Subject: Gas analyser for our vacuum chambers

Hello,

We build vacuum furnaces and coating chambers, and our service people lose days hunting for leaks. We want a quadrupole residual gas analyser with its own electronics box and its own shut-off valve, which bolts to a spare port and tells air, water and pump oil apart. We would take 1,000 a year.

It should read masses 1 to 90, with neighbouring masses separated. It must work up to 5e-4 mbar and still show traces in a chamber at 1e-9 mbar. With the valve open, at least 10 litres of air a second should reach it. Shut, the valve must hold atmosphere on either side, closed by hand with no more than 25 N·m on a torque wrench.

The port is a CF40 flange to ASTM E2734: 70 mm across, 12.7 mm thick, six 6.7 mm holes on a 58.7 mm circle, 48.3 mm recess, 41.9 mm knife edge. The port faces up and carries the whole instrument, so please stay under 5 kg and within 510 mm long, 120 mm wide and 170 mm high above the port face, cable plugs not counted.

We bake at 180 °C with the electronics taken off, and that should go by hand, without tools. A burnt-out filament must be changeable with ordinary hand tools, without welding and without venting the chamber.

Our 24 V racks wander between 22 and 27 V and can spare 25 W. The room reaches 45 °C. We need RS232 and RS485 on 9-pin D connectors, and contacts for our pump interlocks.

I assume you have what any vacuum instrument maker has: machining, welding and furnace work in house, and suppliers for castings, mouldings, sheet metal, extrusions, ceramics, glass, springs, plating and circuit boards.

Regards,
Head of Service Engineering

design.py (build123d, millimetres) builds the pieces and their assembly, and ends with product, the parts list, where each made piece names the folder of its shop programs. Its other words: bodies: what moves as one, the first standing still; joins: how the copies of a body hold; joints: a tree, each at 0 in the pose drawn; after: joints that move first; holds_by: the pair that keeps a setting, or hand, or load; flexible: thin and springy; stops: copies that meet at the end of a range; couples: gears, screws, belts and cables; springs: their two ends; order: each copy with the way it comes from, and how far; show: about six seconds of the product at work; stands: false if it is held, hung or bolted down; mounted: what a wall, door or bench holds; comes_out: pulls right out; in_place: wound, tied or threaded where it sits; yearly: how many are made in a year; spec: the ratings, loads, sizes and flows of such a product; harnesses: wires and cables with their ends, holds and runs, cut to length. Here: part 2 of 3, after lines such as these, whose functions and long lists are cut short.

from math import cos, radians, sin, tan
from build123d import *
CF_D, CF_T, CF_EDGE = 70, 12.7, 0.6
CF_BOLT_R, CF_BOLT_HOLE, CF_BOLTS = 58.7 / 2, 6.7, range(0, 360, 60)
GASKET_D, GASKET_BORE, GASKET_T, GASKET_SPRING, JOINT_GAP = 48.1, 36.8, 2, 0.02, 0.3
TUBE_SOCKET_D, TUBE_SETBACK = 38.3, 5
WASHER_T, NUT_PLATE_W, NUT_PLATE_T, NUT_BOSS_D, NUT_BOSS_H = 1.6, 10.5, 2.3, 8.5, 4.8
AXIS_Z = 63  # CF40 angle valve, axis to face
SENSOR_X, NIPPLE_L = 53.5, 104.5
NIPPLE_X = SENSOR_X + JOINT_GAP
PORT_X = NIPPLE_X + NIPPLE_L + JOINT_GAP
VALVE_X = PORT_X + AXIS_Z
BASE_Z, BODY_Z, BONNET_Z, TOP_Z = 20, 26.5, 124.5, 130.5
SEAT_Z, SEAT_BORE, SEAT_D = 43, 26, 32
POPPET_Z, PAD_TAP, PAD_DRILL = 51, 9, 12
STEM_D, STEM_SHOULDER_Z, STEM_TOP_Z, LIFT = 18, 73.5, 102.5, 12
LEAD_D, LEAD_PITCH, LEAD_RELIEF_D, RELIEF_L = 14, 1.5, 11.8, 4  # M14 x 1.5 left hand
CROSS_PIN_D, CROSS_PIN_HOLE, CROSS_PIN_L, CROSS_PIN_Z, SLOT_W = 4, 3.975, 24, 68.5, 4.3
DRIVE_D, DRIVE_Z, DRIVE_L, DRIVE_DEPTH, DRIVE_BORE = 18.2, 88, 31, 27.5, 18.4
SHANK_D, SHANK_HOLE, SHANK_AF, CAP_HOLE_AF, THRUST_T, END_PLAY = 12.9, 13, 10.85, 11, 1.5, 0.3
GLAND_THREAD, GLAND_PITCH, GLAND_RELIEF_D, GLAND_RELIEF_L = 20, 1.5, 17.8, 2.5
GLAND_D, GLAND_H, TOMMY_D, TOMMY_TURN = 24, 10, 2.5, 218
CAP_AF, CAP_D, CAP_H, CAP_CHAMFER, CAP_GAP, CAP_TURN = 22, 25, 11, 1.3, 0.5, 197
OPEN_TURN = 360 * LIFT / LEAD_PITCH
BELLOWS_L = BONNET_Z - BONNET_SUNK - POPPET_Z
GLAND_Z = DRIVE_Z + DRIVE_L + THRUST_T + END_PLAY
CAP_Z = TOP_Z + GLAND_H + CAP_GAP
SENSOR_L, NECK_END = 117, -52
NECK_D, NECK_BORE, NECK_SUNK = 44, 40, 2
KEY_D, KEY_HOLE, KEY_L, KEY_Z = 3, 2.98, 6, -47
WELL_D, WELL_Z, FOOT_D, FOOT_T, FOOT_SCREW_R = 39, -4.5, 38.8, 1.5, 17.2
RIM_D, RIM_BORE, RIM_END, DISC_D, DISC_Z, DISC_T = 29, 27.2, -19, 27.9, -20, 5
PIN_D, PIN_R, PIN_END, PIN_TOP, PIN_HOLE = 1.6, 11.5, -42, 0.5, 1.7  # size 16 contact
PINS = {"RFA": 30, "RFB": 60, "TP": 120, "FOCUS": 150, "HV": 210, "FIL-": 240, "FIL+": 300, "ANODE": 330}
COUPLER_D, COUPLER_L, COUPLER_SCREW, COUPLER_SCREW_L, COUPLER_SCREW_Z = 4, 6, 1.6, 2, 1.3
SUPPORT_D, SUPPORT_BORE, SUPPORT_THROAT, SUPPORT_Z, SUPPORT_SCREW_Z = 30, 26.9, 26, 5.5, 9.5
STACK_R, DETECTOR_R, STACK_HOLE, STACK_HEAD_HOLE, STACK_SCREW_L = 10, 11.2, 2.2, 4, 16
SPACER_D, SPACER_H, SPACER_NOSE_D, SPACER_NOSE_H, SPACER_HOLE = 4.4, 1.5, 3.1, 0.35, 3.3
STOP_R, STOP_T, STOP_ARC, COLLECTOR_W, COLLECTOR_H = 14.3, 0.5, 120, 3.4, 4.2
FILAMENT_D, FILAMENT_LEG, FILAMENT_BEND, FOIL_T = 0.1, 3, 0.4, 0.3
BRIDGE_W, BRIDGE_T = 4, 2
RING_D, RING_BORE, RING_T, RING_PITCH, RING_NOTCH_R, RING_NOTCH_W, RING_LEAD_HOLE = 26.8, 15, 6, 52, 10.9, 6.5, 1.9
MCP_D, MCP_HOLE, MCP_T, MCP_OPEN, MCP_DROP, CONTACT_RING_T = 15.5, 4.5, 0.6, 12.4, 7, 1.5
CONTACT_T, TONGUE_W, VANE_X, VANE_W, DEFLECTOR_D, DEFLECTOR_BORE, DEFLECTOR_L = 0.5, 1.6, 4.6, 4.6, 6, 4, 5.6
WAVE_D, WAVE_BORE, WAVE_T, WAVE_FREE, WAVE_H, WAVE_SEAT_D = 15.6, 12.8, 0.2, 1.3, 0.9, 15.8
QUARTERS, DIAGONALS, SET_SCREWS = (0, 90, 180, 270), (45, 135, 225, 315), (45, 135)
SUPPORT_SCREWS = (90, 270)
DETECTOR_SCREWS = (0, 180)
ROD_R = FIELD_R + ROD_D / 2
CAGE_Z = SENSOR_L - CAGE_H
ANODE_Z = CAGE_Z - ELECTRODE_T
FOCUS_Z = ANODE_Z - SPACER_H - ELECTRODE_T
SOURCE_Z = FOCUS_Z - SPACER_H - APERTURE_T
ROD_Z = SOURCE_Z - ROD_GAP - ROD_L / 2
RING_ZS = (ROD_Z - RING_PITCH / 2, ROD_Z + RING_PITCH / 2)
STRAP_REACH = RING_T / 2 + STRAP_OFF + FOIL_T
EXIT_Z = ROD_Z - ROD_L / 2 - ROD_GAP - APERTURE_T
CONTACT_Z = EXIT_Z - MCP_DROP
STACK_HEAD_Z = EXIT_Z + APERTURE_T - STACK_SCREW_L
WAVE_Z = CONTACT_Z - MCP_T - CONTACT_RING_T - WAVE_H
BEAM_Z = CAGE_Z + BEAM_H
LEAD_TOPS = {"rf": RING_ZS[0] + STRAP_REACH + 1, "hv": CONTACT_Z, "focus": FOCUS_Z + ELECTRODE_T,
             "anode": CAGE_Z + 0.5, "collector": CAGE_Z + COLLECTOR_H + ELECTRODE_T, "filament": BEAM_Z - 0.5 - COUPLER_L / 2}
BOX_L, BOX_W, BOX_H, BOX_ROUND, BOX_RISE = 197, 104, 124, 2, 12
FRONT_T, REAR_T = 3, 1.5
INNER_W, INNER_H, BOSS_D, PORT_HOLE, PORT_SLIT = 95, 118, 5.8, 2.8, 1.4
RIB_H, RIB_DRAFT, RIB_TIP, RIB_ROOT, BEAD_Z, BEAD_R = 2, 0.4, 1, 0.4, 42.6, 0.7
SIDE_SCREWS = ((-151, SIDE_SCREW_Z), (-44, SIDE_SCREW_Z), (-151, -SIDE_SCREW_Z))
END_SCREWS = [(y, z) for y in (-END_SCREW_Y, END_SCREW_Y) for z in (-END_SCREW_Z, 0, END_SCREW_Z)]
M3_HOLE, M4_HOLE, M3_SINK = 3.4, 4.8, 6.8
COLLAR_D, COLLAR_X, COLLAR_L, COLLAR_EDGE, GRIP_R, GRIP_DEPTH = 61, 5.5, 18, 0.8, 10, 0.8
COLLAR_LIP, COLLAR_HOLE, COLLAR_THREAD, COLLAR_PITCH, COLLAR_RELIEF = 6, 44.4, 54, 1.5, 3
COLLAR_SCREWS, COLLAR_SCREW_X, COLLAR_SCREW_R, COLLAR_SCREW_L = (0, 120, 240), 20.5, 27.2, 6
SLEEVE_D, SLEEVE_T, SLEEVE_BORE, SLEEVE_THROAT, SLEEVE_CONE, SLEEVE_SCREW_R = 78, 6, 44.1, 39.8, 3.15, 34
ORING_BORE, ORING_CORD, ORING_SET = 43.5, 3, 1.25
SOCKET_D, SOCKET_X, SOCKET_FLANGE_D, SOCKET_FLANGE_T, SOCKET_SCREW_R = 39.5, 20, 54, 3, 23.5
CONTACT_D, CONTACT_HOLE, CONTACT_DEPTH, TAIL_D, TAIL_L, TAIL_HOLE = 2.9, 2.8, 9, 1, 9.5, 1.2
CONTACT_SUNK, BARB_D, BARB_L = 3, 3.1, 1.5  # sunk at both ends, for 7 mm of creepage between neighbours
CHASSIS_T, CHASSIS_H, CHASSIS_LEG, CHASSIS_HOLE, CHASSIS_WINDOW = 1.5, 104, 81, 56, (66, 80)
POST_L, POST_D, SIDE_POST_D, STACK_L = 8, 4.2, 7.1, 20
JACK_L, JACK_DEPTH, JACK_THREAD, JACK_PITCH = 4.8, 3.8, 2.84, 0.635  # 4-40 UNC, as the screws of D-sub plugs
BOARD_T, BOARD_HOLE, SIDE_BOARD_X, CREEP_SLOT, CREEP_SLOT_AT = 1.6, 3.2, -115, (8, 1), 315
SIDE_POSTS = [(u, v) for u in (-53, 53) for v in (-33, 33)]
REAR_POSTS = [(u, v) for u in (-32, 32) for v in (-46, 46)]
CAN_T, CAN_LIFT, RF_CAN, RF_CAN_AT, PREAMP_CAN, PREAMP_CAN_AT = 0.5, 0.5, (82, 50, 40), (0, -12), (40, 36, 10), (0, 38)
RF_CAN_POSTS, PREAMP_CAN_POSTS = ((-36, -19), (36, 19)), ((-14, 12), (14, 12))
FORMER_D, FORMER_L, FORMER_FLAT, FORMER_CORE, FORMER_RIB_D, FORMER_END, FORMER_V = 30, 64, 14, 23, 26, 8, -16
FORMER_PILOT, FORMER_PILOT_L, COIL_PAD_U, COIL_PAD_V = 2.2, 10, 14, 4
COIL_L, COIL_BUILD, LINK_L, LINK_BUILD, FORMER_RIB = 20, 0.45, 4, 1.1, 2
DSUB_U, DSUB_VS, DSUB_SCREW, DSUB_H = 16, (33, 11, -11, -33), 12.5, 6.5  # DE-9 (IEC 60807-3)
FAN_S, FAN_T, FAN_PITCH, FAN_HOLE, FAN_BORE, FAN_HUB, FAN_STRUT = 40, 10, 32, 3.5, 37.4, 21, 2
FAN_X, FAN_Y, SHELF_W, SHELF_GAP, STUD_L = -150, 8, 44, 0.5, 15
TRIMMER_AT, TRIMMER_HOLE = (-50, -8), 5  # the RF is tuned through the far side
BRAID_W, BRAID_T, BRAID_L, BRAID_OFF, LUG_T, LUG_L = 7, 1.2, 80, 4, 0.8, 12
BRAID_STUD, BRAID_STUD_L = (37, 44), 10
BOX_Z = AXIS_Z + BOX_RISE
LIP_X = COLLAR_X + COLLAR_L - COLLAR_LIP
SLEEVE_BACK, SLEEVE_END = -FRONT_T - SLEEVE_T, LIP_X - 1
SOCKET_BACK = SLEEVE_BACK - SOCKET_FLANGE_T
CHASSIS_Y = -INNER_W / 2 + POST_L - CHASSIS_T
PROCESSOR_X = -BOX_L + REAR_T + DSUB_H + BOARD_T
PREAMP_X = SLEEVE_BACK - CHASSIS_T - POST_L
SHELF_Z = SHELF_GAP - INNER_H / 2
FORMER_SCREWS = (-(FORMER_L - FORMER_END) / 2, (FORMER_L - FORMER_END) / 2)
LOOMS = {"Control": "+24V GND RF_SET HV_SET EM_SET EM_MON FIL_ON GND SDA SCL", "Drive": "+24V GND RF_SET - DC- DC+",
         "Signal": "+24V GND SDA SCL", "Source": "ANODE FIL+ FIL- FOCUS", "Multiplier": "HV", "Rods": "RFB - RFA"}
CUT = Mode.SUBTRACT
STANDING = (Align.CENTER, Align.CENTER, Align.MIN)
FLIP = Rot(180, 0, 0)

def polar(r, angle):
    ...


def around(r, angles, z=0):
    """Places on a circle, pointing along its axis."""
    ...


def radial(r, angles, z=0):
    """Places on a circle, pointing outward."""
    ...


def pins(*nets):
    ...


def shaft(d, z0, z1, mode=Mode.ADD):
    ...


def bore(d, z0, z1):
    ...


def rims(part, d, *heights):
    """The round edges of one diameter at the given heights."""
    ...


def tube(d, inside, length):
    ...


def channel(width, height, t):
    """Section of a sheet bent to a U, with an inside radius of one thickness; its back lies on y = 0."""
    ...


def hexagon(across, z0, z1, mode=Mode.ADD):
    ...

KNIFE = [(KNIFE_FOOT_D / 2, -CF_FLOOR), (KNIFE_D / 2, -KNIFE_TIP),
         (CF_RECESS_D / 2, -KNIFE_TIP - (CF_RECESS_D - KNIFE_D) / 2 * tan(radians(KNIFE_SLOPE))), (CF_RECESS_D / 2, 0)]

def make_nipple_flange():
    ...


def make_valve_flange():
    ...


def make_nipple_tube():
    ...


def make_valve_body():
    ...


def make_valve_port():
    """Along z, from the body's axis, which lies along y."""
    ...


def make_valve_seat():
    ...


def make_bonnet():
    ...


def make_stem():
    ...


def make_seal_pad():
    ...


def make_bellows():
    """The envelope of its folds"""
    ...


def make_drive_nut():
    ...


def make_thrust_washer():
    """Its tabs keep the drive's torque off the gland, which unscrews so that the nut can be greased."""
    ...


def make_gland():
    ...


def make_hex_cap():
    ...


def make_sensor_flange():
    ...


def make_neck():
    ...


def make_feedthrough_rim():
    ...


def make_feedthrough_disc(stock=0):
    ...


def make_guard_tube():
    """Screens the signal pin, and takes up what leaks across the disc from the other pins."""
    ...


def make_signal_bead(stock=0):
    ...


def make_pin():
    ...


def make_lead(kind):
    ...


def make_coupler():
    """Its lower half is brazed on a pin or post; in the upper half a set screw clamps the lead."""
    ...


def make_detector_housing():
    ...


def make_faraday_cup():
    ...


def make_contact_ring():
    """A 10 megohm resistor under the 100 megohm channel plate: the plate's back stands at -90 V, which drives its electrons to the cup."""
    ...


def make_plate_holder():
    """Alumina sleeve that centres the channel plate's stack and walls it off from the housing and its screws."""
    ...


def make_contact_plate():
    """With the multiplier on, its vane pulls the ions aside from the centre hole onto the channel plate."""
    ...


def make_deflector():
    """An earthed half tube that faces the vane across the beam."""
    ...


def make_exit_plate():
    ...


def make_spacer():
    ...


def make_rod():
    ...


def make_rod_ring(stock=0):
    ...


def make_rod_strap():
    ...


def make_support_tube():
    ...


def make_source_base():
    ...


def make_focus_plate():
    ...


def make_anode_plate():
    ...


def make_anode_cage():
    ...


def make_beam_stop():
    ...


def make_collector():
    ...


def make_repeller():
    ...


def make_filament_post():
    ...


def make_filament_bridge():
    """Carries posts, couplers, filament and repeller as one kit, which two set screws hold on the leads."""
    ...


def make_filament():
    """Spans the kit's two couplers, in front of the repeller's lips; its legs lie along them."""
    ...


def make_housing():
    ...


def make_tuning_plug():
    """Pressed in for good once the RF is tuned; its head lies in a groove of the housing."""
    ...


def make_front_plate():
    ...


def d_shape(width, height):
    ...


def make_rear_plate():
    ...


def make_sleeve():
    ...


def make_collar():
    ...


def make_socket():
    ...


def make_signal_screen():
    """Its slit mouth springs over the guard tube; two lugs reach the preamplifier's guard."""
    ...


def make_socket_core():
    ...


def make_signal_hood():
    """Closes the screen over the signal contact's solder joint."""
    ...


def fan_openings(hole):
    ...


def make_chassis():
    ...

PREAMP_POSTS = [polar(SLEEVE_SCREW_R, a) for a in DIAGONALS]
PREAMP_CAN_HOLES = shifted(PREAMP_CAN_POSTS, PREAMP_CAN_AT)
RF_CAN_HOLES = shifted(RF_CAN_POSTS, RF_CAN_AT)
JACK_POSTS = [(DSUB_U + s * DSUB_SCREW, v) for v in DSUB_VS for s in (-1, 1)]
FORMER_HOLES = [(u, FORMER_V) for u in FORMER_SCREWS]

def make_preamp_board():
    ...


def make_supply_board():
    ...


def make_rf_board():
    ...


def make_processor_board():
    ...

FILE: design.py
def can(size, posts):
    """A folded box, open upward, that is screwed to standoffs through its floor."""
    length, width, post = size
    with BuildPart() as box:
        for side, across, along in ((Plane.XZ, length, width), (Plane.YZ, width, length)):
            with BuildSketch(side):
                add(channel(across, post + CAN_T - CAN_LIFT, CAN_T))
            extrude(amount=along / 2 - 3 * CAN_T, both=True)
        with Locations(*posts):
            Hole(M3_HOLE / 2)
    return box.part


def make_rf_can():
    return can(RF_CAN, [(u, -v) for u, v in RF_CAN_POSTS])


def make_preamp_can():
    return can(PREAMP_CAN, [(u, -v) for u, v in PREAMP_CAN_POSTS])


def make_coil_former():
    with BuildPart() as former:
        Cylinder(FORMER_CORE / 2, FORMER_L)
        for s in (-1, 1):
            shaft(FORMER_D, s * (FORMER_L / 2 - FORMER_END), s * FORMER_L / 2)
            shaft(FORMER_RIB_D, s * LINK_L / 2, s * (LINK_L / 2 + FORMER_RIB))
        split(bisect_by=Plane.YZ.offset(FORMER_FLAT), keep=Keep.BOTTOM)
        for z in FORMER_SCREWS:
            with Locations(radial(FORMER_FLAT, [0], z)):
                bore(FORMER_PILOT, 0, -FORMER_PILOT_L)
    return former.part


def make_secondary_winding():
    return tube(FORMER_CORE + 2 * COIL_BUILD, FORMER_CORE, COIL_L)


def make_link_winding():
    return tube(FORMER_CORE + 2 * LINK_BUILD, FORMER_CORE, LINK_L)


# Bought parts

PAN_HEADS = {2: (4, 1.6), 2.9: (5.5, 2.4), 3: (5.6, 2.4), 3.5: (6.6, 2.9), 4: (8, 3.1)}
CAP_HEADS = {2: (3.8, 1.5), 5: (8.5, 4)}


def make_pan_screw(d, length, pointed=False):
    head, high = PAN_HEADS[d]
    with BuildPart() as screw:
        shaft(head, 0, high)
        fillet(rims(screw, head, high), 0.55 * high)
        shaft(d, -length, 0)
        if pointed:
            chamfer(rims(screw, d, -length), 0.4 * d)
        with Locations((0, 0, high)), PolarLocations(0, 2, angular_range=180):
            Box(0.55 * head, 0.13 * head, high, mode=CUT)
    return screw.part


def make_cap_screw(d, length):
    head, key = CAP_HEADS[d]
    with BuildPart() as screw:
        shaft(head, 0, d)
        shaft(d, -length, 0)
        hexagon(key, d / 2, d, CUT)
    return screw.part


def make_sunk_screw():
    with BuildPart() as screw:
        with Locations((0, 0, -1.86)):
            Cone(1.5, 3.36, 1.86, align=STANDING)
        shaft(3, -8, 0)
        hexagon(2, -1.3, 0, CUT)
    return screw.part


def make_set_screw(d, length):
    with BuildPart() as screw:
        shaft(d, -length, 0)
        chamfer(rims(screw, d, -length), 0.12 * d)
        hexagon(d / 2, -0.4 * length, 0, CUT)
    return screw.part


def hex_blank(across, high):
    with BuildPart() as blank:
        shaft(1.18 * across, 0, high)
        chamfer(blank.edges().filter_by(GeomType.CIRCLE), 0.08 * across)
        hexagon(across, 0, high, Mode.INTERSECT)
    return blank.part


def make_bolt(length):
    with BuildPart() as bolt:
        add(hex_blank(10, 4))
        shaft(6, -length, 0)
        chamfer(rims(bolt, 6, -length), 0.6)
    return bolt.part


def make_nut(d, across, high):
    with BuildPart() as nut:
        add(hex_blank(across, high))
        Hole(d / 2)
    return nut.part


def make_knurled_nut():
    with BuildPart() as nut:
        shaft(6, 0, 5)
        shaft(12, 5, 7.5)
        Hole(1.5)
    return nut.part


def make_nut_plate():
    with BuildPart() as plate:
        with BuildSketch():
            SlotArc(Edge.make_circle(CF_BOLT_R, start_angle=0, end_angle=60), NUT_PLATE_W)
        extrude(amount=NUT_PLATE_T)
        with Locations(around(CF_BOLT_R, (0, 60))):
            shaft(NUT_BOSS_D, 0, NUT_BOSS_H)
            Hole(3)
    return plate.part


def make_standoff(length, depth, stud=0, inside=3):
    with BuildPart() as standoff:
        add(hex_blank(5.5, length), rotation=(0, 0, 30))
        bore(inside, length - depth, length)
        if stud:
            shaft(2.35, -stud, 0)
            shaft(3, -stud, -0.75)
            chamfer(rims(standoff, 3, -stud), 0.3)
        else:
            bore(3, 0, depth)
    return standoff.part


def make_gasket():
    with BuildPart() as gasket:
        shaft(GASKET_D, -GASKET_T / 2, GASKET_T / 2)
        Hole(GASKET_BORE / 2)
        with BuildSketch(Plane.XZ):  # the bite of the knife edges, less what springs back
            Polygon(*[(r, z - JOINT_GAP / 2 - GASKET_SPRING) for r, z in reversed(KNIFE[:3])], align=None)
            mirror(about=Plane.XZ)
        revolve(axis=Axis.Z, mode=CUT)
    return gasket.part


def make_o_ring():
    with BuildPart() as ring:
        Torus((ORING_BORE + ORING_CORD) / 2, ORING_CORD / 2)
    return ring.part


def make_wave_washer():
    wave = (WAVE_FREE - WAVE_T) / 2
    edges = [Edge.make_spline([(*polar(d / 2, a), wave + wave * cos(radians(3 * a))) for a in range(0, 360, 10)], periodic=True)
             for d in (WAVE_BORE, WAVE_D)]
    with BuildPart() as washer:
        extrude(Face.make_surface_from_curves(*edges), WAVE_T, dir=(0, 0, 1))
    return washer.part


def make_contact():
    mouth = SOCKET_X - CONTACT_SUNK
    with BuildPart() as contact:
        shaft(CONTACT_D, SOCKET_BACK + CONTACT_SUNK, mouth)
        Cone(CONTACT_D / 2, BARB_D / 2, BARB_L)
        shaft(TAIL_D, SOCKET_BACK - TAIL_L, 0)
        bore(PIN_D - 0.04, mouth - CONTACT_DEPTH, mouth)  # its spring fingers grip the pin
        chamfer(rims(contact, PIN_D - 0.04, mouth), 0.5)
    return contact.part


def make_d_sub(male):
    ways = [(2.77 * k, 1.42) for k in range(-2, 3)] + [(2.77 * (k + 0.5), -1.42) for k in range(-2, 2)]
    with BuildPart() as connector:
        with BuildSketch():
            RectangleRounded(30.8, 12.5, 1)
        extrude(amount=DSUB_H)
        with BuildSketch(Plane.XY.offset(DSUB_H)):
            add(d_shape(18.7, 9.3) if male else d_shape(17.1, 7.9))
            if male:
                add(d_shape(17.7, 8.4), mode=CUT)
            with Locations(ways):
                Circle(0.5, mode=Mode.ADD if male else CUT)
        extrude(amount=6)
        with GridLocations(2 * DSUB_SCREW, 0, 2, 1):
            bore(3, 1, DSUB_H)
    return connector.part


def make_fan_frame():
    """Air leaves toward -z."""
    with BuildPart() as frame:
        with BuildSketch():
            RectangleRounded(FAN_S, FAN_S, 3)
            add(fan_openings(FAN_HOLE), mode=CUT)
        extrude(amount=FAN_T)
        with BuildSketch():
            Circle(FAN_HUB / 2)
            with PolarLocations(0, 3):
                Rectangle(FAN_S / 2 - 1, 4, align=(Align.MIN, Align.CENTER))
        extrude(amount=FAN_STRUT)
    return frame.part


def make_fan_rotor():
    with BuildPart() as rotor:
        shaft(FAN_HUB, FAN_STRUT + 0.4, FAN_T - 0.5)
        with Locations((0, 0, (FAN_STRUT + FAN_T) / 2)), PolarLocations((FAN_HUB + FAN_BORE) / 4 - 1.1, 7):
            Box((FAN_BORE - FAN_HUB) / 2, 8, 0.8, rotation=(40, 0, 0))
    return rotor.part


def make_earth_braid():
    """Hangs down y from its eye, with half a twist; the free lug takes a flange bolt."""
    with BuildPart() as braid:
        for drop, twist in ((LUG_L, 0), (14, 0), (20, 15), (26, 55), (32, 100), (38, 145), (46, 180), (60, 180), (BRAID_L - LUG_L, 180)):
            with BuildSketch(Plane.XZ.offset(drop)), Locations((0, BRAID_OFF)):
                Rectangle(BRAID_W, BRAID_T, rotation=twist)
        loft()
        with Locations(Pos(0, -LUG_L, BRAID_OFF) * Rot(90, 0, 0), Pos(0, LUG_L - BRAID_L, BRAID_OFF) * Rot(90, 0, 0)):
            Cylinder(BRAID_OFF - 0.2, LUG_L - 1)
        for y, z, eye, way in ((0, 0, M3_HOLE, -1), (-BRAID_L, BRAID_OFF, 6.4, 1)):
            with BuildSketch(Plane.XY.offset(z)), Locations((0, y)):
                SlotCenterPoint((0, way * 3), (0, 0), eye + 3.5)
                Circle(eye / 2, mode=CUT)
            extrude(amount=LUG_T)
    return braid.part


# Frames of the sub-assemblies

def along_x(x, z=AXIS_Z):
    return Plane.YZ.offset(x).location * Pos(0, z)


BACKWARD = Rot(0, 180, 0)
BOX, MOUNT, SENSOR = along_x(0, BOX_Z), along_x(0), along_x(SENSOR_X)
NIPPLE, PORT, VALVE = along_x(NIPPLE_X), along_x(PORT_X), Pos(VALVE_X, 0, 0)
REAR = along_x(REAR_T - BOX_L, BOX_Z) * BACKWARD
PROCESSOR = along_x(PROCESSOR_X, BOX_Z) * BACKWARD
PREAMP = along_x(PREAMP_X) * BACKWARD
SUPPLY = Plane((SIDE_BOARD_X, CHASSIS_Y + POST_L, BOX_Z), x_dir=(-1, 0, 0), z_dir=(0, 1, 0)).location
RF = SUPPLY * Pos(0, 0, BOARD_T + STACK_L)
COIL = RF * Pos(0, FORMER_V, BOARD_T + FORMER_FLAT) * Rot(0, 90, 0)
SIDE = Plane.XZ.location * Pos(0, BOX_Z)
POST_Y = pins("FIL+")[0][1]
FAN = Pos(FAN_X, FAN_Y, BOX_Z + SHELF_Z + CHASSIS_T)
FAN_STUDS = GridLocations(FAN_PITCH, FAN_PITCH, 2, 2).locations
COUPLERS = around(PIN_R, PINS.values(), PIN_TOP) + [place * FLIP for place in around(PIN_R, (PINS["FIL-"], PINS["FIL+"]), LEAD_TOPS["filament"])]


def at(frame, z=0, turn=0):
    return frame * Pos(0, 0, z) * Rot(0, 0, turn)


def on(frame, points, z=0):
    return [frame * Pos(u, v, z) for u, v in points]


def copies(piece, places, frame=Location(), turned=Location()):
    return [frame * place * turned * piece for place in places]


if __name__ == "__main__":
    nipple_flange, valve_flange, gasket, spacer, strap = make_nipple_flange(), make_valve_flange(), make_gasket(), make_spacer(), make_rod_strap()
    end_screw, board_screw, rod_screw = make_pan_screw(3.5, 13, True), make_pan_screw(3, 6), make_pan_screw(2, 4)
    assembly = Compound(children=[
        BOX * make_housing(),  # Housing-1
        Pos(SIDE_BOARD_X - TRIMMER_AT[0], BOX_W / 2 - RIB_H, BOX_Z + TRIMMER_AT[1]) * Rot(-90, 0, 0) * make_tuning_plug(),  # Tuning plug-1
        at(BOX, -FRONT_T) * make_front_plate(),  # Front plate-1
        REAR * make_rear_plate(),  # Rear plate-1
        *copies(end_screw, on(BOX, END_SCREWS) + on(REAR, END_SCREWS, REAR_T)),  # End screw
        *copies(make_pan_screw(4, 8), on(SIDE, SIDE_SCREWS, BOX_W / 2 - RIB_H)),  # Side screw
        BOX * Pos(*BRAID_STUD, -FRONT_T) * tube(3, 0, BRAID_STUD_L),  # Braid stud-1
        BOX * Pos(BRAID_STUD) * make_earth_braid(),  # Earth braid-1
        BOX * Pos(*BRAID_STUD, LUG_T) * make_knurled_nut(),  # Braid nut-1
        MOUNT * make_sleeve(),  # Sleeve-1
        *copies(make_sunk_screw(), around(SLEEVE_SCREW_R, QUARTERS), MOUNT),  # Sleeve screw
        MOUNT * make_collar(),  # Collar-1
        *copies(make_cap_screw(2, COLLAR_SCREW_L), radial(COLLAR_SCREW_R, COLLAR_SCREWS, COLLAR_SCREW_X), MOUNT),  # Collar screw
        at(MOUNT, LIP_X - ORING_SET) * make_o_ring(),  # O-ring-1
        MOUNT * make_socket(),  # Socket-1
        *copies(make_pan_screw(3, 8), around(SOCKET_SCREW_R, (0, 180), SOCKET_BACK), MOUNT, FLIP),  # Socket screw
        *copies(make_contact(), on(MOUNT, pins() + [(0, 0)])),  # Contact
        MOUNT * make_signal_screen(),  # Signal screen-1
        at(MOUNT, SOCKET_BACK) * make_socket_core(),  # Socket core-1
        at(PREAMP, BOARD_T) * make_signal_hood(),  # Signal hood-1
        BOX * make_chassis(),  # Chassis-1
        *copies(tube(3, 0, STUD_L), FAN_STUDS, at(FAN, -CHASSIS_T)),  # Fan stud
        FAN * make_fan_frame(),  # Fan frame-1
        FAN * make_fan_rotor(),  # Fan rotor-1
        *copies(make_nut(3, 5.5, 2.4), FAN_STUDS, at(FAN, FAN_T)),  # Fan nut
        *copies(tube(SIDE_POST_D, 4, POST_L), on(SIDE, SIDE_SCREWS, INNER_W / 2 - POST_L)),  # Side post
        *copies(tube(POST_D, 3, POST_L), on(SUPPLY, SIDE_POSTS, -POST_L) + on(PROCESSOR, REAR_POSTS, -POST_L)),  # Board post
        *copies(make_standoff(POST_L, 6, 6), on(PREAMP, PREAMP_POSTS, -POST_L)),  # Preamp standoff
        *copies(make_standoff(STACK_L, 6, 6), on(SUPPLY, SIDE_POSTS, BOARD_T)),  # Stack standoff
        PREAMP * make_preamp_board(),  # Preamp board-1
        SUPPLY * make_supply_board(),  # Supply board-1
        RF * make_rf_board(),  # RF board-1
        PROCESSOR * make_processor_board(),  # Processor board-1
        *copies(board_screw, on(PREAMP, PREAMP_POSTS, BOARD_T) + on(RF, SIDE_POSTS, BOARD_T) + on(PROCESSOR, REAR_POSTS, BOARD_T)),  # Board screw
        *copies(board_screw, on(PREAMP, PREAMP_CAN_HOLES) + on(RF, RF_CAN_HOLES), turned=FLIP),  # Board screw
        *copies(make_standoff(PREAMP_CAN[2], 5), on(PREAMP, PREAMP_CAN_HOLES, BOARD_T)),  # Short standoff
        *copies(make_standoff(RF_CAN[2], 8), on(RF, RF_CAN_HOLES, BOARD_T)),  # Long standoff
        PREAMP * Pos(*PREAMP_CAN_AT, BOARD_T + PREAMP_CAN[2] + CAN_T) * FLIP * make_preamp_can(),  # Preamp can-1
        RF * Pos(*RF_CAN_AT, BOARD_T + RF_CAN[2] + CAN_T) * FLIP * make_rf_can(),  # RF can-1
        *copies(make_pan_screw(3, 5), on(PREAMP, PREAMP_CAN_HOLES, BOARD_T + PREAMP_CAN[2] + CAN_T) + on(RF, RF_CAN_HOLES, BOARD_T + RF_CAN[2] + CAN_T)),  # Can screw
        COIL * make_coil_former(),  # Coil former-1
        *copies(make_pan_screw(2.9, 9.5, True), on(RF, FORMER_HOLES), turned=FLIP),  # Former screw
        *copies(make_secondary_winding(), [COIL * FLIP, COIL], turned=Pos(0, 0, LINK_L / 2 + FORMER_RIB)),  # Secondary winding
        at(COIL, -LINK_L / 2) * make_link_winding(),  # Link winding-1
        PROCESSOR * Pos(DSUB_U, DSUB_VS[0], BOARD_T) * make_d_sub(True),  # Power connector-1
        *copies(make_d_sub(False), on(PROCESSOR, [(DSUB_U, v) for v in DSUB_VS[1:]], BOARD_T)),  # Data connector
        *copies(make_standoff(JACK_L, JACK_DEPTH, 6, JACK_THREAD), on(REAR, JACK_POSTS, REAR_T)),  # Jack post

        SENSOR * make_sensor_flange(),  # Sensor flange-1
        SENSOR * make_neck(),  # Neck-1
        *copies(tube(KEY_D, 0, KEY_L), radial(NECK_D / 2 - KEY_L - 0.1, [90], KEY_Z), SENSOR),  # Key pin
        SENSOR * make_feedthrough_rim(),  # Feedthrough rim-1
        at(SENSOR, DISC_Z) * make_feedthrough_disc(),  # Feedthrough disc-1
        *copies(make_pin(), on(SENSOR, pins() + [(0, 0)], PIN_END)),  # Pin
        SENSOR * make_guard_tube(),  # Guard tube-1
        at(SENSOR, DISC_Z) * make_signal_bead(),  # Signal bead-1
        *copies(make_coupler(), COUPLERS, SENSOR),  # Coupler
        *copies(make_set_screw(COUPLER_SCREW, COUPLER_SCREW_L), COUPLERS, SENSOR, *radial(PIN_D / 2 + COUPLER_SCREW_L, [0], COUPLER_SCREW_Z)),  # Coupler screw
        *copies(make_lead("rf"), on(SENSOR, pins("RFA", "RFB"), PIN_TOP)),  # RF lead
        *copies(make_lead("hv"), on(SENSOR, pins("HV"), PIN_TOP)),  # Multiplier lead
        *copies(make_lead("focus"), on(SENSOR, pins("FOCUS"), PIN_TOP)),  # Focus lead
        *copies(make_lead("anode"), on(SENSOR, pins("ANODE"), PIN_TOP)),  # Anode lead
        *copies(make_lead("collector"), on(SENSOR, pins("TP"), PIN_TOP)),  # Collector lead
        *copies(make_lead("filament"), on(SENSOR, pins("FIL-", "FIL+"), PIN_TOP)),  # Filament lead
        SENSOR * make_faraday_cup(),  # Faraday cup-1
        SENSOR * make_detector_housing(),  # Detector housing-1
        *copies(rod_screw, around(FOOT_SCREW_R, QUARTERS, WELL_Z + FOOT_T), SENSOR),  # Foot screw
        at(SENSOR, WAVE_Z) * make_wave_washer(),  # Wave washer-1
        at(SENSOR, WAVE_Z + WAVE_H) * make_contact_ring(),  # Contact ring-1
        at(SENSOR, CONTACT_Z - MCP_T) * tube(MCP_D, MCP_HOLE, MCP_T),  # Channel plate-1
        SENSOR * make_plate_holder(),  # Plate holder-1
        at(SENSOR, CONTACT_Z) * make_contact_plate(),  # Contact plate-1
        at(SENSOR, EXIT_Z - DEFLECTOR_L) * make_deflector(),  # Deflector-1
        at(SENSOR, EXIT_Z) * make_exit_plate(),  # Exit plate-1
        *copies(make_cap_screw(2, STACK_SCREW_L), around(DETECTOR_R, DETECTOR_SCREWS, STACK_HEAD_Z), SENSOR, FLIP),  # Detector screw
        *copies(make_rod(), around(ROD_R, QUARTERS, ROD_Z), SENSOR),  # Rod
        *copies(make_rod_ring(), [at(SENSOR, z) for z in RING_ZS]),  # Rod ring
        at(SENSOR, RING_ZS[0] - STRAP_REACH) * strap,  # Rod strap-1
        at(SENSOR, RING_ZS[0] + STRAP_REACH, 90) * FLIP * strap,  # Rod strap-2
        *copies(rod_screw, radial(RING_NOTCH_R + FOIL_T, QUARTERS, RING_ZS[0]) + radial(RING_NOTCH_R, QUARTERS, RING_ZS[1]), SENSOR),  # Rod screw
        SENSOR * make_support_tube(),  # Support tube-1
        *copies(make_pan_screw(2, 5), radial(SUPPORT_D / 2, SUPPORT_SCREWS, SUPPORT_SCREW_Z), SENSOR),  # Support screw
        *copies(make_set_screw(2, 2), [place for z in RING_ZS for place in radial(RING_D / 2 + 2, SET_SCREWS, z)], SENSOR),  # Ring screw
        at(SENSOR, SOURCE_Z) * make_source_base(),  # Source base-1
        *copies(spacer, around(STACK_R, QUARTERS, FOCUS_Z - SPACER_H) + around(STACK_R, QUARTERS, ANODE_Z - SPACER_H), SENSOR),  # Spacer
        *copies(spacer, around(STACK_R, QUARTERS, CAGE_Z + SPACER_H), SENSOR, FLIP),  # Spacer
        at(SENSOR, FOCUS_Z) * make_focus_plate(),  # Focus plate-1
        at(SENSOR, ANODE_Z) * make_anode_plate(),  # Anode plate-1
        *copies(make_pan_screw(2, 8), around(STACK_R, QUARTERS, CAGE_Z + SPACER_H), SENSOR),  # Source screw
        at(SENSOR, CAGE_Z) * make_anode_cage(),  # Anode cage-1
        at(SENSOR, CAGE_Z, 90 - STOP_ARC / 2) * make_beam_stop(),  # Beam stop-1
        at(SENSOR, CAGE_Z + COLLECTOR_H) * make_collector(),  # Collector-1
        *copies(make_filament_post(), on(SENSOR, pins("FIL-", "FIL+"), LEAD_TOPS["filament"])),  # Filament post
        SENSOR * Pos(0, POST_Y, SENSOR_L - BRIDGE_T) * make_filament_bridge(),  # Filament bridge-1
        SENSOR * Pos(0, POST_Y - PIN_D / 2 - FOIL_T, BEAM_Z) * Rot(-90, 0, 0) * make_repeller(),  # Repeller-1
        SENSOR * Pos(0, POST_Y + (COUPLER_D + FILAMENT_D) / 2, BEAM_Z) * make_filament(),  # Filament-1

        NIPPLE * FLIP * nipple_flange,  # Nipple flange-1
        at(NIPPLE, TUBE_SETBACK) * make_nipple_tube(),  # Nipple tube-1
        at(NIPPLE, NIPPLE_L, -60) * nipple_flange,  # Nipple flange-2
        *copies(gasket, [at(NIPPLE, -JOINT_GAP / 2), at(PORT, -JOINT_GAP / 2)]),  # Gasket
        *copies(tube(12, 6.4, WASHER_T), around(CF_BOLT_R, CF_BOLTS, -CF_T), SENSOR, FLIP),  # Washer
        *copies(make_bolt(35), around(CF_BOLT_R, CF_BOLTS, -CF_T - WASHER_T), SENSOR, FLIP * Rot(0, 0, 30)),  # Sensor bolt
        *copies(make_nut_plate(), around(0, CF_BOLTS[1::2], CF_T), NIPPLE),  # Nut plate
        *copies(make_bolt(40), around(CF_BOLT_R, CF_BOLTS, NIPPLE_L - CF_T), NIPPLE, FLIP),  # Valve bolt
        *copies(make_nut(6, 10, 5.2), around(CF_BOLT_R, CF_BOLTS, CF_T), PORT),  # Nut

        at(VALVE, 0, 30) * FLIP * valve_flange,  # Valve flange-1
        at(PORT, 0, -60) * FLIP * valve_flange,  # Valve flange-2
        VALVE * make_valve_seat(),  # Valve seat-1
        at(VALVE, 0, 180) * make_valve_body(),  # Valve body-1
        along_x(VALVE_X) * BACKWARD * make_valve_port(),  # Valve port-1
        VALVE * make_bonnet(),  # Bonnet-1
        at(VALVE, POPPET_Z) * make_bellows(),  # Bellows-1
        VALVE * make_stem(),  # Stem-1
        *copies(tube(CROSS_PIN_D, 0, CROSS_PIN_L), radial(-CROSS_PIN_L / 2, [0], CROSS_PIN_Z), VALVE),  # Cross pin
        at(VALVE, SEAT_Z) * make_seal_pad(),  # Seal pad-1
        at(VALVE, SEAT_Z) * FLIP * make_cap_screw(5, 10),  # Pad screw-1
        at(VALVE, 0, CAP_TURN) * make_drive_nut(),  # Drive nut-1
        at(VALVE, DRIVE_Z + DRIVE_L) * make_thrust_washer(),  # Thrust washer-1
        at(VALVE, 0, TOMMY_TURN) * make_gland(),  # Gland-1
        at(VALVE, CAP_Z, CAP_TURN) * make_hex_cap(),  # Hex cap-1
        *copies(make_set_screw(4, 5), radial(SHANK_AF / 2 + 5, [CAP_TURN + 90], CAP_Z + CAP_H / 2), VALVE),  # Cap screw
    ])


def made(name, material, finish, threads=()):
    folder = name.lower().replace(" ", "_")
    return {name: {"folder": folder, "material": material, "finish": finish, **({"threads": list(threads)} if threads else {})}}


def thread(male, d, pitch, z0, z1, place=(0, 0)):
    return {"male": male, "d": d, "pitch": pitch, "from": [*place, z0], "to": [*place, z1]}


def stainless(standard):
    return {"bought": standard, "material": "stainless steel 304", "finish": "stainless steel"}


def standoff(length, depth, stud=0):
    name = f"male-female hexagon standoff M3 x {length} + {stud}," if stud else f"hexagon standoff M3 x {length}, female-female,"
    lower = thread(True, 3, 0.5, -0.75, -stud) if stud else thread(False, 3, 0.5, 0, depth)
    return {"bought": f"{name} 5.5 across flats, brass", "material": "brass", "finish": "brass", "grams": 0.18 * length + 0.06 * stud,
            "threads": [lower, thread(False, 3, 0.5, length, length - depth)]}


def d_sub(kind):
    return {"bought": f"D-sub 9 {kind}, straight, for boards, M3 inserts", "material": "steel", "finish": "zinc steel", "grams": 8,
            "threads": [thread(False, 3, 0.5, DSUB_H, 1, (s * DSUB_SCREW, 0)) for s in (-1, 1)]}


def some(name, last, first=1):
    return [f"{name}-{k}" for k in range(first, last + 1)]


def put(way, travel, *steps):
    """Steps that all come from one side; each is a copy or a list of copies."""
    return [{"put": [step] if isinstance(step, str) else step, "from": list(way), "travel": travel} for step in steps]


def group(name, first, *steps):
    return {"group": name, "steps": [{"put": [first]}, *steps]}


def outward(angle):
    return [0, *polar(1, angle)]


def loom(name, a, b, length, wire, *way):
    """Wires from pin to like pin between two boards' connectors."""
    ends = {end: {"board": f"{card} board-1", "ref": ref} for end, (card, ref) in (("a", a), ("b", b))}
    wires = [[net, f"a.{k}", f"b.{k}", f"{wire} {COLOURS.get(net, 'white')}", AMPS[name].get(net, 0.01)]
             for k, net in enumerate(LOOMS[name].split(), 1) if net != "-"]
    return {"name": name, "after": "Board screw-12", "ends": ends, "runs": [["a", length, *way, "b"]], "wires": wires}


def coil_leads(winding, ref, nets, u, pitch, length, wire):
    tangent = RF * Pos(u, FORMER_V + FORMER_CORE / 2 + (COIL_BUILD if u else LINK_BUILD), BOARD_T + FORMER_FLAT)
    ends = {"coil": {"on": winding, "by": "lead", "at": list(tangent.position), "out": [0, -0.8, 0.6], "row": BACK, "pitch": pitch},
            "pads": {"board": "RF board-1", "ref": ref}}
    return {"name": f"Coil {ref}", "after": "Former screw-2", "ends": ends, "runs": [["coil", length, "pads"]],
            "wires": [[net, f"coil.{k}", f"pads.{k}", f"{wire} enamelled brown", 0.33] for k, net in enumerate(nets, 1)]}


FRONT, BACK, NEAR, FAR, ABOVE, BELOW = (1, 0, 0), (-1, 0, 0), (0, -1, 0), (0, 1, 0), (0, 0, 1), (0, 0, -1)
STEEL, NICKEL, KOVAR, ALUMINA = "stainless steel 304L", "nickel alloy 200", "nickel alloy Kovar", "ceramic Al2O3"
SHEET, BAR = "aluminium 5052-H32", "aluminium 6061-T6"
BRIGHT, POLISHED, WHITE = "stainless steel", "polished stainless steel", "white ceramic"
BLACK, ANODISED = "#2b2b2e paint", "#1c1c1f anodised"
WINDINGS = ["Link winding-1", *some("Secondary winding", 2)]
COLOURS = {"+24V": "red", "FAN": "red", "GND": "black", "SDA": "blue", "SCL": "yellow", "FIL+": "orange", "FIL-": "brown", "HV": "violet", "RFB": "grey"}
AMPS = {"Control": {"+24V": 0.8, "GND": 0.4}, "Drive": {"+24V": 0.3, "GND": 0.3}, "Signal": {}, "Multiplier": {},
        "Source": {"FIL+": 1.8, "FIL-": 1.8}, "Rods": {"RFA": 0.3, "RFB": 0.3}}
D_SUBS = ["Power connector-1", *some("Data connector", 3)]
FAN_UNIT = "axial fan 40 x 40 x 10, 24 V, 11 m3/h"

product = {
    "name": "Quadrupole residual gas analyzer with angle valve",
    "yearly": 1000,
    "pieces": {
        **made("Housing", "aluminium 6063-T6", BLACK),
        **made("Tuning plug", BAR, ANODISED),
        # Masked bare at the braid's stud and under the end screws' heads, so that the braid earths the housing through these screws
        **made("Front plate", SHEET, BLACK),
        **made("Rear plate", SHEET, BLACK),
        **made("Chassis", SHEET, "aluminium"),
        # Its bore, shoulder and back are masked bare; they earth the sensor to the chassis
        **made("Sleeve", BAR, ANODISED, [thread(True, COLLAR_THREAD, COLLAR_PITCH, SLEEVE_END, 1)]),
        **made("Collar", BAR, ANODISED, [thread(False, COLLAR_THREAD, COLLAR_PITCH, COLLAR_X, LIP_X - COLLAR_RELIEF)]),
        **made("Socket", "PTFE", "white plastic"),
        **made("Signal screen", "phosphor bronze", "gold"),
        **made("Socket core", "PTFE", "white plastic"),
        **made("Signal hood", "brass C360", "tin"),
        **made("Preamp board", "FR4", "green plastic"),
        **made("Supply board", "FR4", "green plastic"),
        **made("RF board", "FR4", "green plastic"),
        **made("Processor board", "FR4", "green plastic"),
        **made("Preamp can", "brass C260", "tin"),
        **made("RF can", "brass C260", "tin"),
        **made("Coil former", "PTFE", "white plastic"),
        **made("Secondary winding", "copper winding", "copper"),
        **made("Link winding", "copper winding", "copper"),
        **made("Sensor flange", STEEL, BRIGHT),
        **made("Neck", STEEL, BRIGHT),
        **made("Feedthrough rim", KOVAR, "nickel"),
        **made("Feedthrough disc", ALUMINA, WHITE),
        **made("Pin", KOVAR, "gold"),
        **made("Guard tube", KOVAR, "gold"),
        **made("Signal bead", ALUMINA, WHITE),
        **made("Coupler", NICKEL, "nickel"),
        # Leads that are fast at both ends are of the support's steel, and grow with it in the bake
        **made("RF lead", STEEL, BRIGHT),
        **made("Multiplier lead", STEEL, BRIGHT),
        **made("Focus lead", STEEL, BRIGHT),
        **made("Anode lead", STEEL, BRIGHT),
        **made("Collector lead", STEEL, BRIGHT),
        **made("Filament lead", "molybdenum", "steel"),
        **made("Faraday cup", STEEL, BRIGHT),
        **made("Detector housing", STEEL, BRIGHT),
        **made("Contact ring", ALUMINA, "grey ceramic"),
        **made("Plate holder", ALUMINA, WHITE),
        **made("Contact plate", STEEL, BRIGHT),
        **made("Exit plate", STEEL, BRIGHT),
        **made("Deflector", STEEL, BRIGHT),
        **made("Spacer", ALUMINA, WHITE),
        **made("Rod", STEEL, POLISHED),
        **made("Rod ring", ALUMINA, WHITE),
        **made("Rod strap", STEEL, BRIGHT),
        **made("Support tube", STEEL, BRIGHT),
        **made("Source base", STEEL, BRIGHT),
        **made("Focus plate", STEEL, BRIGHT),
        **made("Anode plate", STEEL, BRIGHT),
        **made("Anode cage", STEEL, BRIGHT),
        **made("Beam stop", STEEL, BRIGHT),
        **made("Collector", STEEL, BRIGHT),
        **made("Filament post", KOVAR, "steel"),
        **made("Filament bridge", ALUMINA, WHITE),
        **made("Repeller", STEEL, BRIGHT),
        **made("Filament", "tungsten", "steel"),
        **made("Nipple flange", STEEL, BRIGHT),
        **made("Nipple tube", STEEL, "matt stainless steel"),
        **made("Valve flange", STEEL, BRIGHT),
        **made("Valve seat", STEEL, POLISHED),
        **made("Valve body", STEEL, POLISHED),
        **made("Valve port", STEEL, POLISHED),
        **made("Bonnet", STEEL, POLISHED, [thread(False, GLAND_THREAD, GLAND_PITCH, TOP_Z, GLAND_Z - 2 * GLAND_PITCH)]),
        **made("Bellows", "stainless steel 316L", BRIGHT),
        **made("Stem", STEEL, BRIGHT, [thread(True, LEAD_D, LEAD_PITCH, STEM_TOP_Z, STEM_SHOULDER_Z + RELIEF_L)]),
        **made("Seal pad", "copper OFHC", "copper"),
        **made("Drive nut", "bronze CuAl10", "bronze", [thread(False, LEAD_D, LEAD_PITCH, DRIVE_Z, DRIVE_Z + DRIVE_DEPTH - RELIEF_L)]),
        **made("Thrust washer", "stainless steel 420", BRIGHT),
        **made("Gland", STEEL, POLISHED, [thread(True, GLAND_THREAD, GLAND_PITCH, GLAND_Z, TOP_Z - GLAND_RELIEF_L)]),
        **made("Hex cap", STEEL, BRIGHT),
        "End screw": {"bought": "TAPPING 3.5x13", "finish": "blackened steel"},
        # The machine screws of the box are set with a light thread locker
        "Side screw": {"bought": "ISO7045 M4x8", "finish": "blackened steel"},
        "Sleeve screw": {"bought": "ISO10642 M3x8", "finish": "blackened steel"},
        "Socket screw": {"bought": "ISO7045 M3x8"},
        "Board screw": {"bought": "ISO7045 M3x6"},
        "Can screw": {"bought": "ISO7045 M3x5"},
        "Former screw": {"bought": "TAPPING 2.9x9.5"},
        "Side post": {"bought": "STANDOFF M4x8"},
        "Board post": {"bought": "STANDOFF M3x8"},

        "Fan stud": {"bought": f"STUD M3x{STUD_L}"},
        "Fan nut": {"bought": "ISO4032 M3"},
        "Braid stud": {"bought": f"STUD M3x{BRAID_STUD_L}"},
        "Braid nut": {**stainless("knurled nut M3, high, 12 across"), "grams": 2.9, "threads": [thread(False, 3, 0.5, 0, 7.5)]},
        "Fan frame": {"bought": FAN_UNIT, "material": "pbt, glass-filled", "finish": "black plastic", "grams": 9.9},
        "Fan rotor": {"bought": FAN_UNIT, "material": "pbt, glass-filled", "finish": "dark grey plastic", "grams": 6.8},
        "Preamp standoff": standoff(POST_L, 6, 6),
        "Stack standoff": standoff(STACK_L, 6, 6),
        "Short standoff": standoff(PREAMP_CAN[2], 5),
        "Long standoff": standoff(RF_CAN[2], 8),
        "Jack post": {"bought": "D-sub jack post, 4-40 UNC inside, stud M3 x 6", "material": "brass", "finish": "nickel", "grams": 1.2,
                      "threads": [thread(True, 3, 0.5, -0.75, -6), thread(False, JACK_THREAD, JACK_PITCH, JACK_L, JACK_L - JACK_DEPTH)]},
        "Power connector": d_sub("male"),
        "Data connector": d_sub("female"),
        "Contact": {"bought": "socket contact size 16 with barb and board tail, 13 A", "material": "beryllium copper", "finish": "gold", "grams": 1.5},
        "O-ring": {"bought": f"ORING {ORING_BORE}x{ORING_CORD}", "material": "rubber FKM"},
        "Earth braid": {"bought": "earth braid 4 mm2 x 80 with lugs", "material": "tinned copper", "finish": "#62625a tin", "grams": 7},
        "Channel plate": {"bought": "microchannel plate 15.5 x 0.6 with 4.5 centre hole, 100 megohm", "material": "glass", "finish": "dark grey glass", "grams": 0.2},
        "Wave washer": {"bought": "wave spring washer 15.6 x 12.8 x 0.2, 1.3 free, 10 N at 0.9, bakeable", "material": "nickel alloy 625",
                        "finish": BRIGHT, "grams": 0.1, "flexible": True},
        "Gasket": {"bought": "CF copper gasket CF40", "material": "copper", "finish": "copper", "grams": 14},
        "Nut plate": {**stainless("two-hole nut plate M6 for CF40"), "grams": 8,
                      "threads": [thread(False, 6, 1, 0, NUT_BOSS_H, polar(CF_BOLT_R, a)) for a in (0, 60)]},
        "Sensor bolt": stainless("ISO4017 M6x35"),
        "Valve bolt": stainless("ISO4017 M6x40"),
        "Washer": stainless("ISO7089 M6"),
        "Nut": stainless("ISO4032 M6"),
        "Key pin": stainless("ISO2338 3x6"),
        "Cross pin": stainless("ISO2338 4x24"),
        "Cap screw": stainless("ISO4026 M4x5"),
        "Detector screw": stainless("ISO4762 M2x16"),
        "Collar screw": stainless(f"ISO4762 M2x{COLLAR_SCREW_L}"),
        "Ring screw": stainless("ISO4026 M2x2"),
        "Coupler screw": stainless("ISO4026 M1.6x2"),
        "Source screw": stainless("ISO7045 M2x8"),
        # The next four stand in blind holes in the vacuum and are bought vented; the vent is left out
        "Pad screw": stainless("ISO4762 M5x10"),
        "Foot screw": stainless("ISO7045 M2x4"),
        "Rod screw": stainless("ISO7045 M2x4"),
        "Support screw": stainless("ISO7045 M2x5"),
    },
    "bodies": {"frame": [], "drive": ["Drive nut-1", "Hex cap-1", "Cap screw-1"],
               "stem": ["Stem-1", "Cross pin-1", "Seal pad-1", "Pad screw-1"], "collar": ["Collar-1", *some("Collar screw", 3)], "rotor": ["Fan rotor-1"]},
    "joins": [
        # TIG, from the inside or, on the body's ends, right through; bellows and rim are too thin for an arc and are laser welded
        *[[a, b, "weld"] for a, b in [
            ("Valve port-1", "Valve body-1"), ("Valve flange-2", "Valve port-1"), ("Valve seat-1", "Valve body-1"),
            ("Valve flange-1", "Valve seat-1"), ("Bonnet-1", "Valve body-1"), ("Bellows-1", "Bonnet-1"),
            ("Nipple flange-1", "Nipple tube-1"), ("Nipple flange-2", "Nipple tube-1"), ("Neck-1", "Sensor flange-1"),
            ("Feedthrough rim-1", "Sensor flange-1"), ("Source base-1", "Support tube-1")]],
        # Single laser spots, not seams
        *[[a, b, "weld"] for a, b in [
            ("Multiplier lead-1", "Contact plate-1"), ("RF lead-1", "Rod strap-1"), ("RF lead-2", "Rod strap-2"),
            ("Focus lead-1", "Focus plate-1"), ("Anode lead-1", "Anode plate-1"), ("Anode cage-1", "Anode plate-1"),
            ("Beam stop-1", "Anode plate-1"), ("Collector-1", "Collector lead-1"), ("Repeller-1", "Filament post-1"),
            ("Filament-1", "Coupler-9"), ("Filament-1", "Coupler-10"), ("Deflector-1", "Exit plate-1")]],
        *[[piece, "Feedthrough disc-1", "braze"] for piece in ["Feedthrough rim-1", "Guard tube-1", *some("Pin", 8)]],
        *[[piece, "Signal bead-1", "braze"] for piece in ("Guard tube-1", "Pin-9")],
        *[[coupler, pin, "braze"] for coupler, pin in zip(some("Coupler", 10), some("Pin", 8) + some("Filament post", 2))],
        *[[post, "Filament bridge-1", "braze"] for post in some("Filament post", 2)],
        ["Faraday cup-1", "Pin-9", "braze"],
        ["Key pin-1", "Neck-1", "press"],
        ["Tuning plug-1", "Housing-1", "press"],
        ["Braid stud-1", "Front plate-1", "press"],  # self-clinching
        ["Cross pin-1", "Stem-1", "press"],
        ["O-ring-1", "Neck-1", "clamp"],  # friction, while the collar wedges the ring into the sleeve's cone; if it slips, the collar's screws stop the box
        *[[post, "Chassis-1", "press"] for post in some("Side post", 3) + some("Board post", 8) + some("Fan stud", 4)],  # self-clinching
        *[[contact, "Socket-1", "press"] for contact in [*some("Contact", 8), "Signal screen-1"]],
        *[[contact, "Socket core-1", "press"] for contact in ("Contact-9", "Signal screen-1")],
        *[[contact, "Preamp board-1", "solder"] for contact in [*some("Contact", 9), "Signal screen-1", "Signal hood-1"]],
        *[[connector, "Processor board-1", "solder"] for connector in D_SUBS],
        *[[winding, "Coil former-1", "linked"] for winding in WINDINGS],
    ],
    "joints": [
        {"name": "drive", "type": "hinge", "on": "frame", "moves": "drive", "at": [VALVE_X, 0, TOP_Z], "axis": ABOVE,
         "range": [0, OPEN_TURN]},
        {"name": "lift", "type": "slide", "on": "frame", "moves": "stem", "at": [VALVE_X, 0, CROSS_PIN_Z], "axis": ABOVE, "range": [0, LIFT]},
        {"name": "clamp", "type": "screw", "on": "frame", "moves": "collar", "at": [COLLAR_X, 0, AXIS_Z], "axis": FRONT,
         "pitch": COLLAR_PITCH, "range": [0, 360 * (SLEEVE_END - COLLAR_X) / COLLAR_PITCH], "comes_out": True,
         "holds_by": ["O-ring-1", "Collar-1"]},
        {"name": "fan", "type": "hinge", "on": "frame", "moves": "rotor", "at": list(FAN.position), "axis": ABOVE},
    ],
    "couples": [{"follows": "lift", "drive": "drive", "ratio": LEAD_PITCH / 360, "left": True, "between": ["Stem-1", "Drive nut-1"]}],
    "stops": [{"joint": "lift", "at": 0, "between": ["Seal pad-1", "Valve seat-1"]},
              {"joint": "lift", "at": LIFT, "between": ["Stem-1", "Bonnet-1"]}],
    # A seal more than a spring; its lower end is laser welded to the stem's plate, which is another body
    "springs": [{"copy": "Bellows-1", "from": ["stem", [VALVE_X, 0, POPPET_Z]], "to": ["frame", [VALVE_X, 0, POPPET_Z + BELLOWS_L]]}],
    "harnesses": [
        loom("Control", ("Processor", "J5"), ("Supply", "J1"), 70, "AWG26 PTFE"),
        loom("Drive", ("Supply", "J2"), ("RF", "J1"), 60, "AWG26 PTFE"),
        loom("Signal", ("Supply", "J4"), ("Preamp", "J4"), 85, "AWG26 PTFE"),
        loom("Source", ("Supply", "J3"), ("Preamp", "J2"), 60, "AWG22 PTFE 600 V"),
        loom("Multiplier", ("Supply", "J5"), ("Preamp", "J5"), 120, "AWG22 silicone 3000 V", [-92, -8, 27], [-64, -8, 24], [-48, -18, 45]),
        loom("Rods", ("RF", "J2"), ("Preamp", "J3"), 70, "AWG22 PTFE 1000 V"),
        {"name": "Fan", "after": "Board screw-12", "runs": [["fan", 45, "supply"]],
         "ends": {"fan": {"on": "Fan frame-1", "by": "lead", "at": list(FAN.position + (FAN_S / 2, 0, 1)), "out": FRONT, "row": FAR, "pitch": 1.4},
                  "supply": {"board": "Supply board-1", "ref": "J6"}},
         "wires": [[net, f"fan.{k}", f"supply.{k}", f"AWG26 {COLOURS[net]}", 0.05] for k, net in enumerate(("FAN", "GND"), 1)]},
        coil_leads("Secondary winding-1", "L1", ("RFA", "DCA"), -COIL_PAD_U, COIL_L - 1, 17, "AWG28"),
        coil_leads("Link winding-1", "L2", ("GND", "LINK"), 0, LINK_L - 1.5, 16, "AWG19"),
        coil_leads("Secondary winding-2", "L3", ("DCB", "RFB"), COIL_PAD_U, COIL_L - 1, 17, "AWG28"),
    ],
    "order": [
        {"put": ["Valve body-1"]},
        *put(BACK, 30, "Valve port-1", "Valve flange-2"),
        *put(BELOW, 30, "Valve seat-1", "Valve flange-1"),
        group("insert", "Stem-1", *put(FRONT, 30, "Cross pin-1"), *put(ABOVE, 80, "Bellows-1", "Bonnet-1"),
              *put(BELOW, 20, "Seal pad-1", "Pad screw-1")),
        *put(ABOVE, 100, "@insert", "Drive nut-1", "Thrust washer-1", "Gland-1", "Hex cap-1"),
        *put([*polar(1, CAP_TURN + 90), 0], 10, "Cap screw-1"),

        group("nipple", "Nipple tube-1", *put(BACK, 20, "Nipple flange-1"), *put(FRONT, 20, "Nipple flange-2")),
        *put(BACK, 45, "Gasket-2", "@nipple", *some("Valve bolt", 6)),
        *put(FRONT, 16, *some("Nut", 6)),

        # Each unit carries its own leads, and comes off again by screws alone
        group("contact", "Contact plate-1", *put(BACK, 10, "Multiplier lead-1")),
        group("exit", "Exit plate-1", *put(BACK, 10, "Deflector-1")),
        group("detector", "Detector housing-1",
              *put(FRONT, 20, "Wave washer-1", "Contact ring-1", "Channel plate-1", "@contact", "Plate holder-1", "@exit"),
              *put(BACK, 35, some("Detector screw", 2))),
        group("filter", "Rod ring-1", *put(FRONT, 90, "Rod strap-2", some("Rod", 4), "Rod ring-2"), *put(BACK, 25, "Rod strap-1"),
              *[step for k, a in enumerate(QUARTERS, 1) for step in put(outward(a), 10, [f"Rod screw-{k}", f"Rod screw-{k + 4}"])],
              *put(BACK, 45, some("RF lead", 2))),
        group("support", "Support tube-1", *put(FRONT, 10, "Source base-1")),
        group("focus", "Focus plate-1", *put(BACK, 10, "Focus lead-1")),
        group("anode", "Anode plate-1", *put(BACK, 10, "Anode lead-1"), *put(FRONT, 15, "Anode cage-1", "Beam stop-1")),
        group("collector", "Collector-1", *put(BACK, 10, "Collector lead-1")),
        group("carrier", "Filament bridge-1", *put(BACK, 15, some("Filament post", 2), some("Coupler", 10, 9))),
        group("filament kit", "@carrier", *put(ABOVE, 10, "Filament-1"), *put(BELOW, 10, "Repeller-1")),
        group("feedthrough", "Feedthrough disc-1",
              *put(FRONT, 50, "Guard tube-1", "Signal bead-1", some("Pin", 9), "Feedthrough rim-1", some("Coupler", 8), "Faraday cup-1")),
        group("sensor", "Sensor flange-1", *put(BACK, 45, "Neck-1"), *put(ABOVE, 10, "Key pin-1"),
              *put(FRONT, 135, "@feedthrough", "@detector", some("Foot screw", 4), "@filter", "@support"),
              *[step for k, a in enumerate(SUPPORT_SCREWS, 1) for step in put(outward(a), 10, f"Support screw-{k}")],
              *[step for k, a in enumerate(SET_SCREWS, 1) for step in put(outward(a), 10, [f"Ring screw-{k}", f"Ring screw-{k + 2}"])],
              *put(FRONT, 120, some("Spacer", 4), "@focus", some("Spacer", 8, 5), "@anode", some("Spacer", 12, 9),
                   some("Source screw", 4), "@collector", some("Filament lead", 2), "@filament kit"),
              *[step for k, net in enumerate([*PINS, "FIL-", "FIL+"], 1) for step in put(outward(PINS[net]), 10, f"Coupler screw-{k}")]),
        *put(BACK, 130, "Gasket-1", "@sensor"),
        *put(FRONT, 10, *some("Nut plate", 3)),
        *put(BACK, 45, some("Washer", 6), some("Sensor bolt", 6), "Collar-1", "O-ring-1"),
        *[step for k, a in enumerate(COLLAR_SCREWS, 1) for step in put(outward(a), 15, f"Collar screw-{k}")],

        group("socket", "Socket-1", *put(FRONT, 45, "Signal screen-1"), *put(BACK, 45, "Socket core-1"), *put(FRONT, 45, some("Contact", 9))),
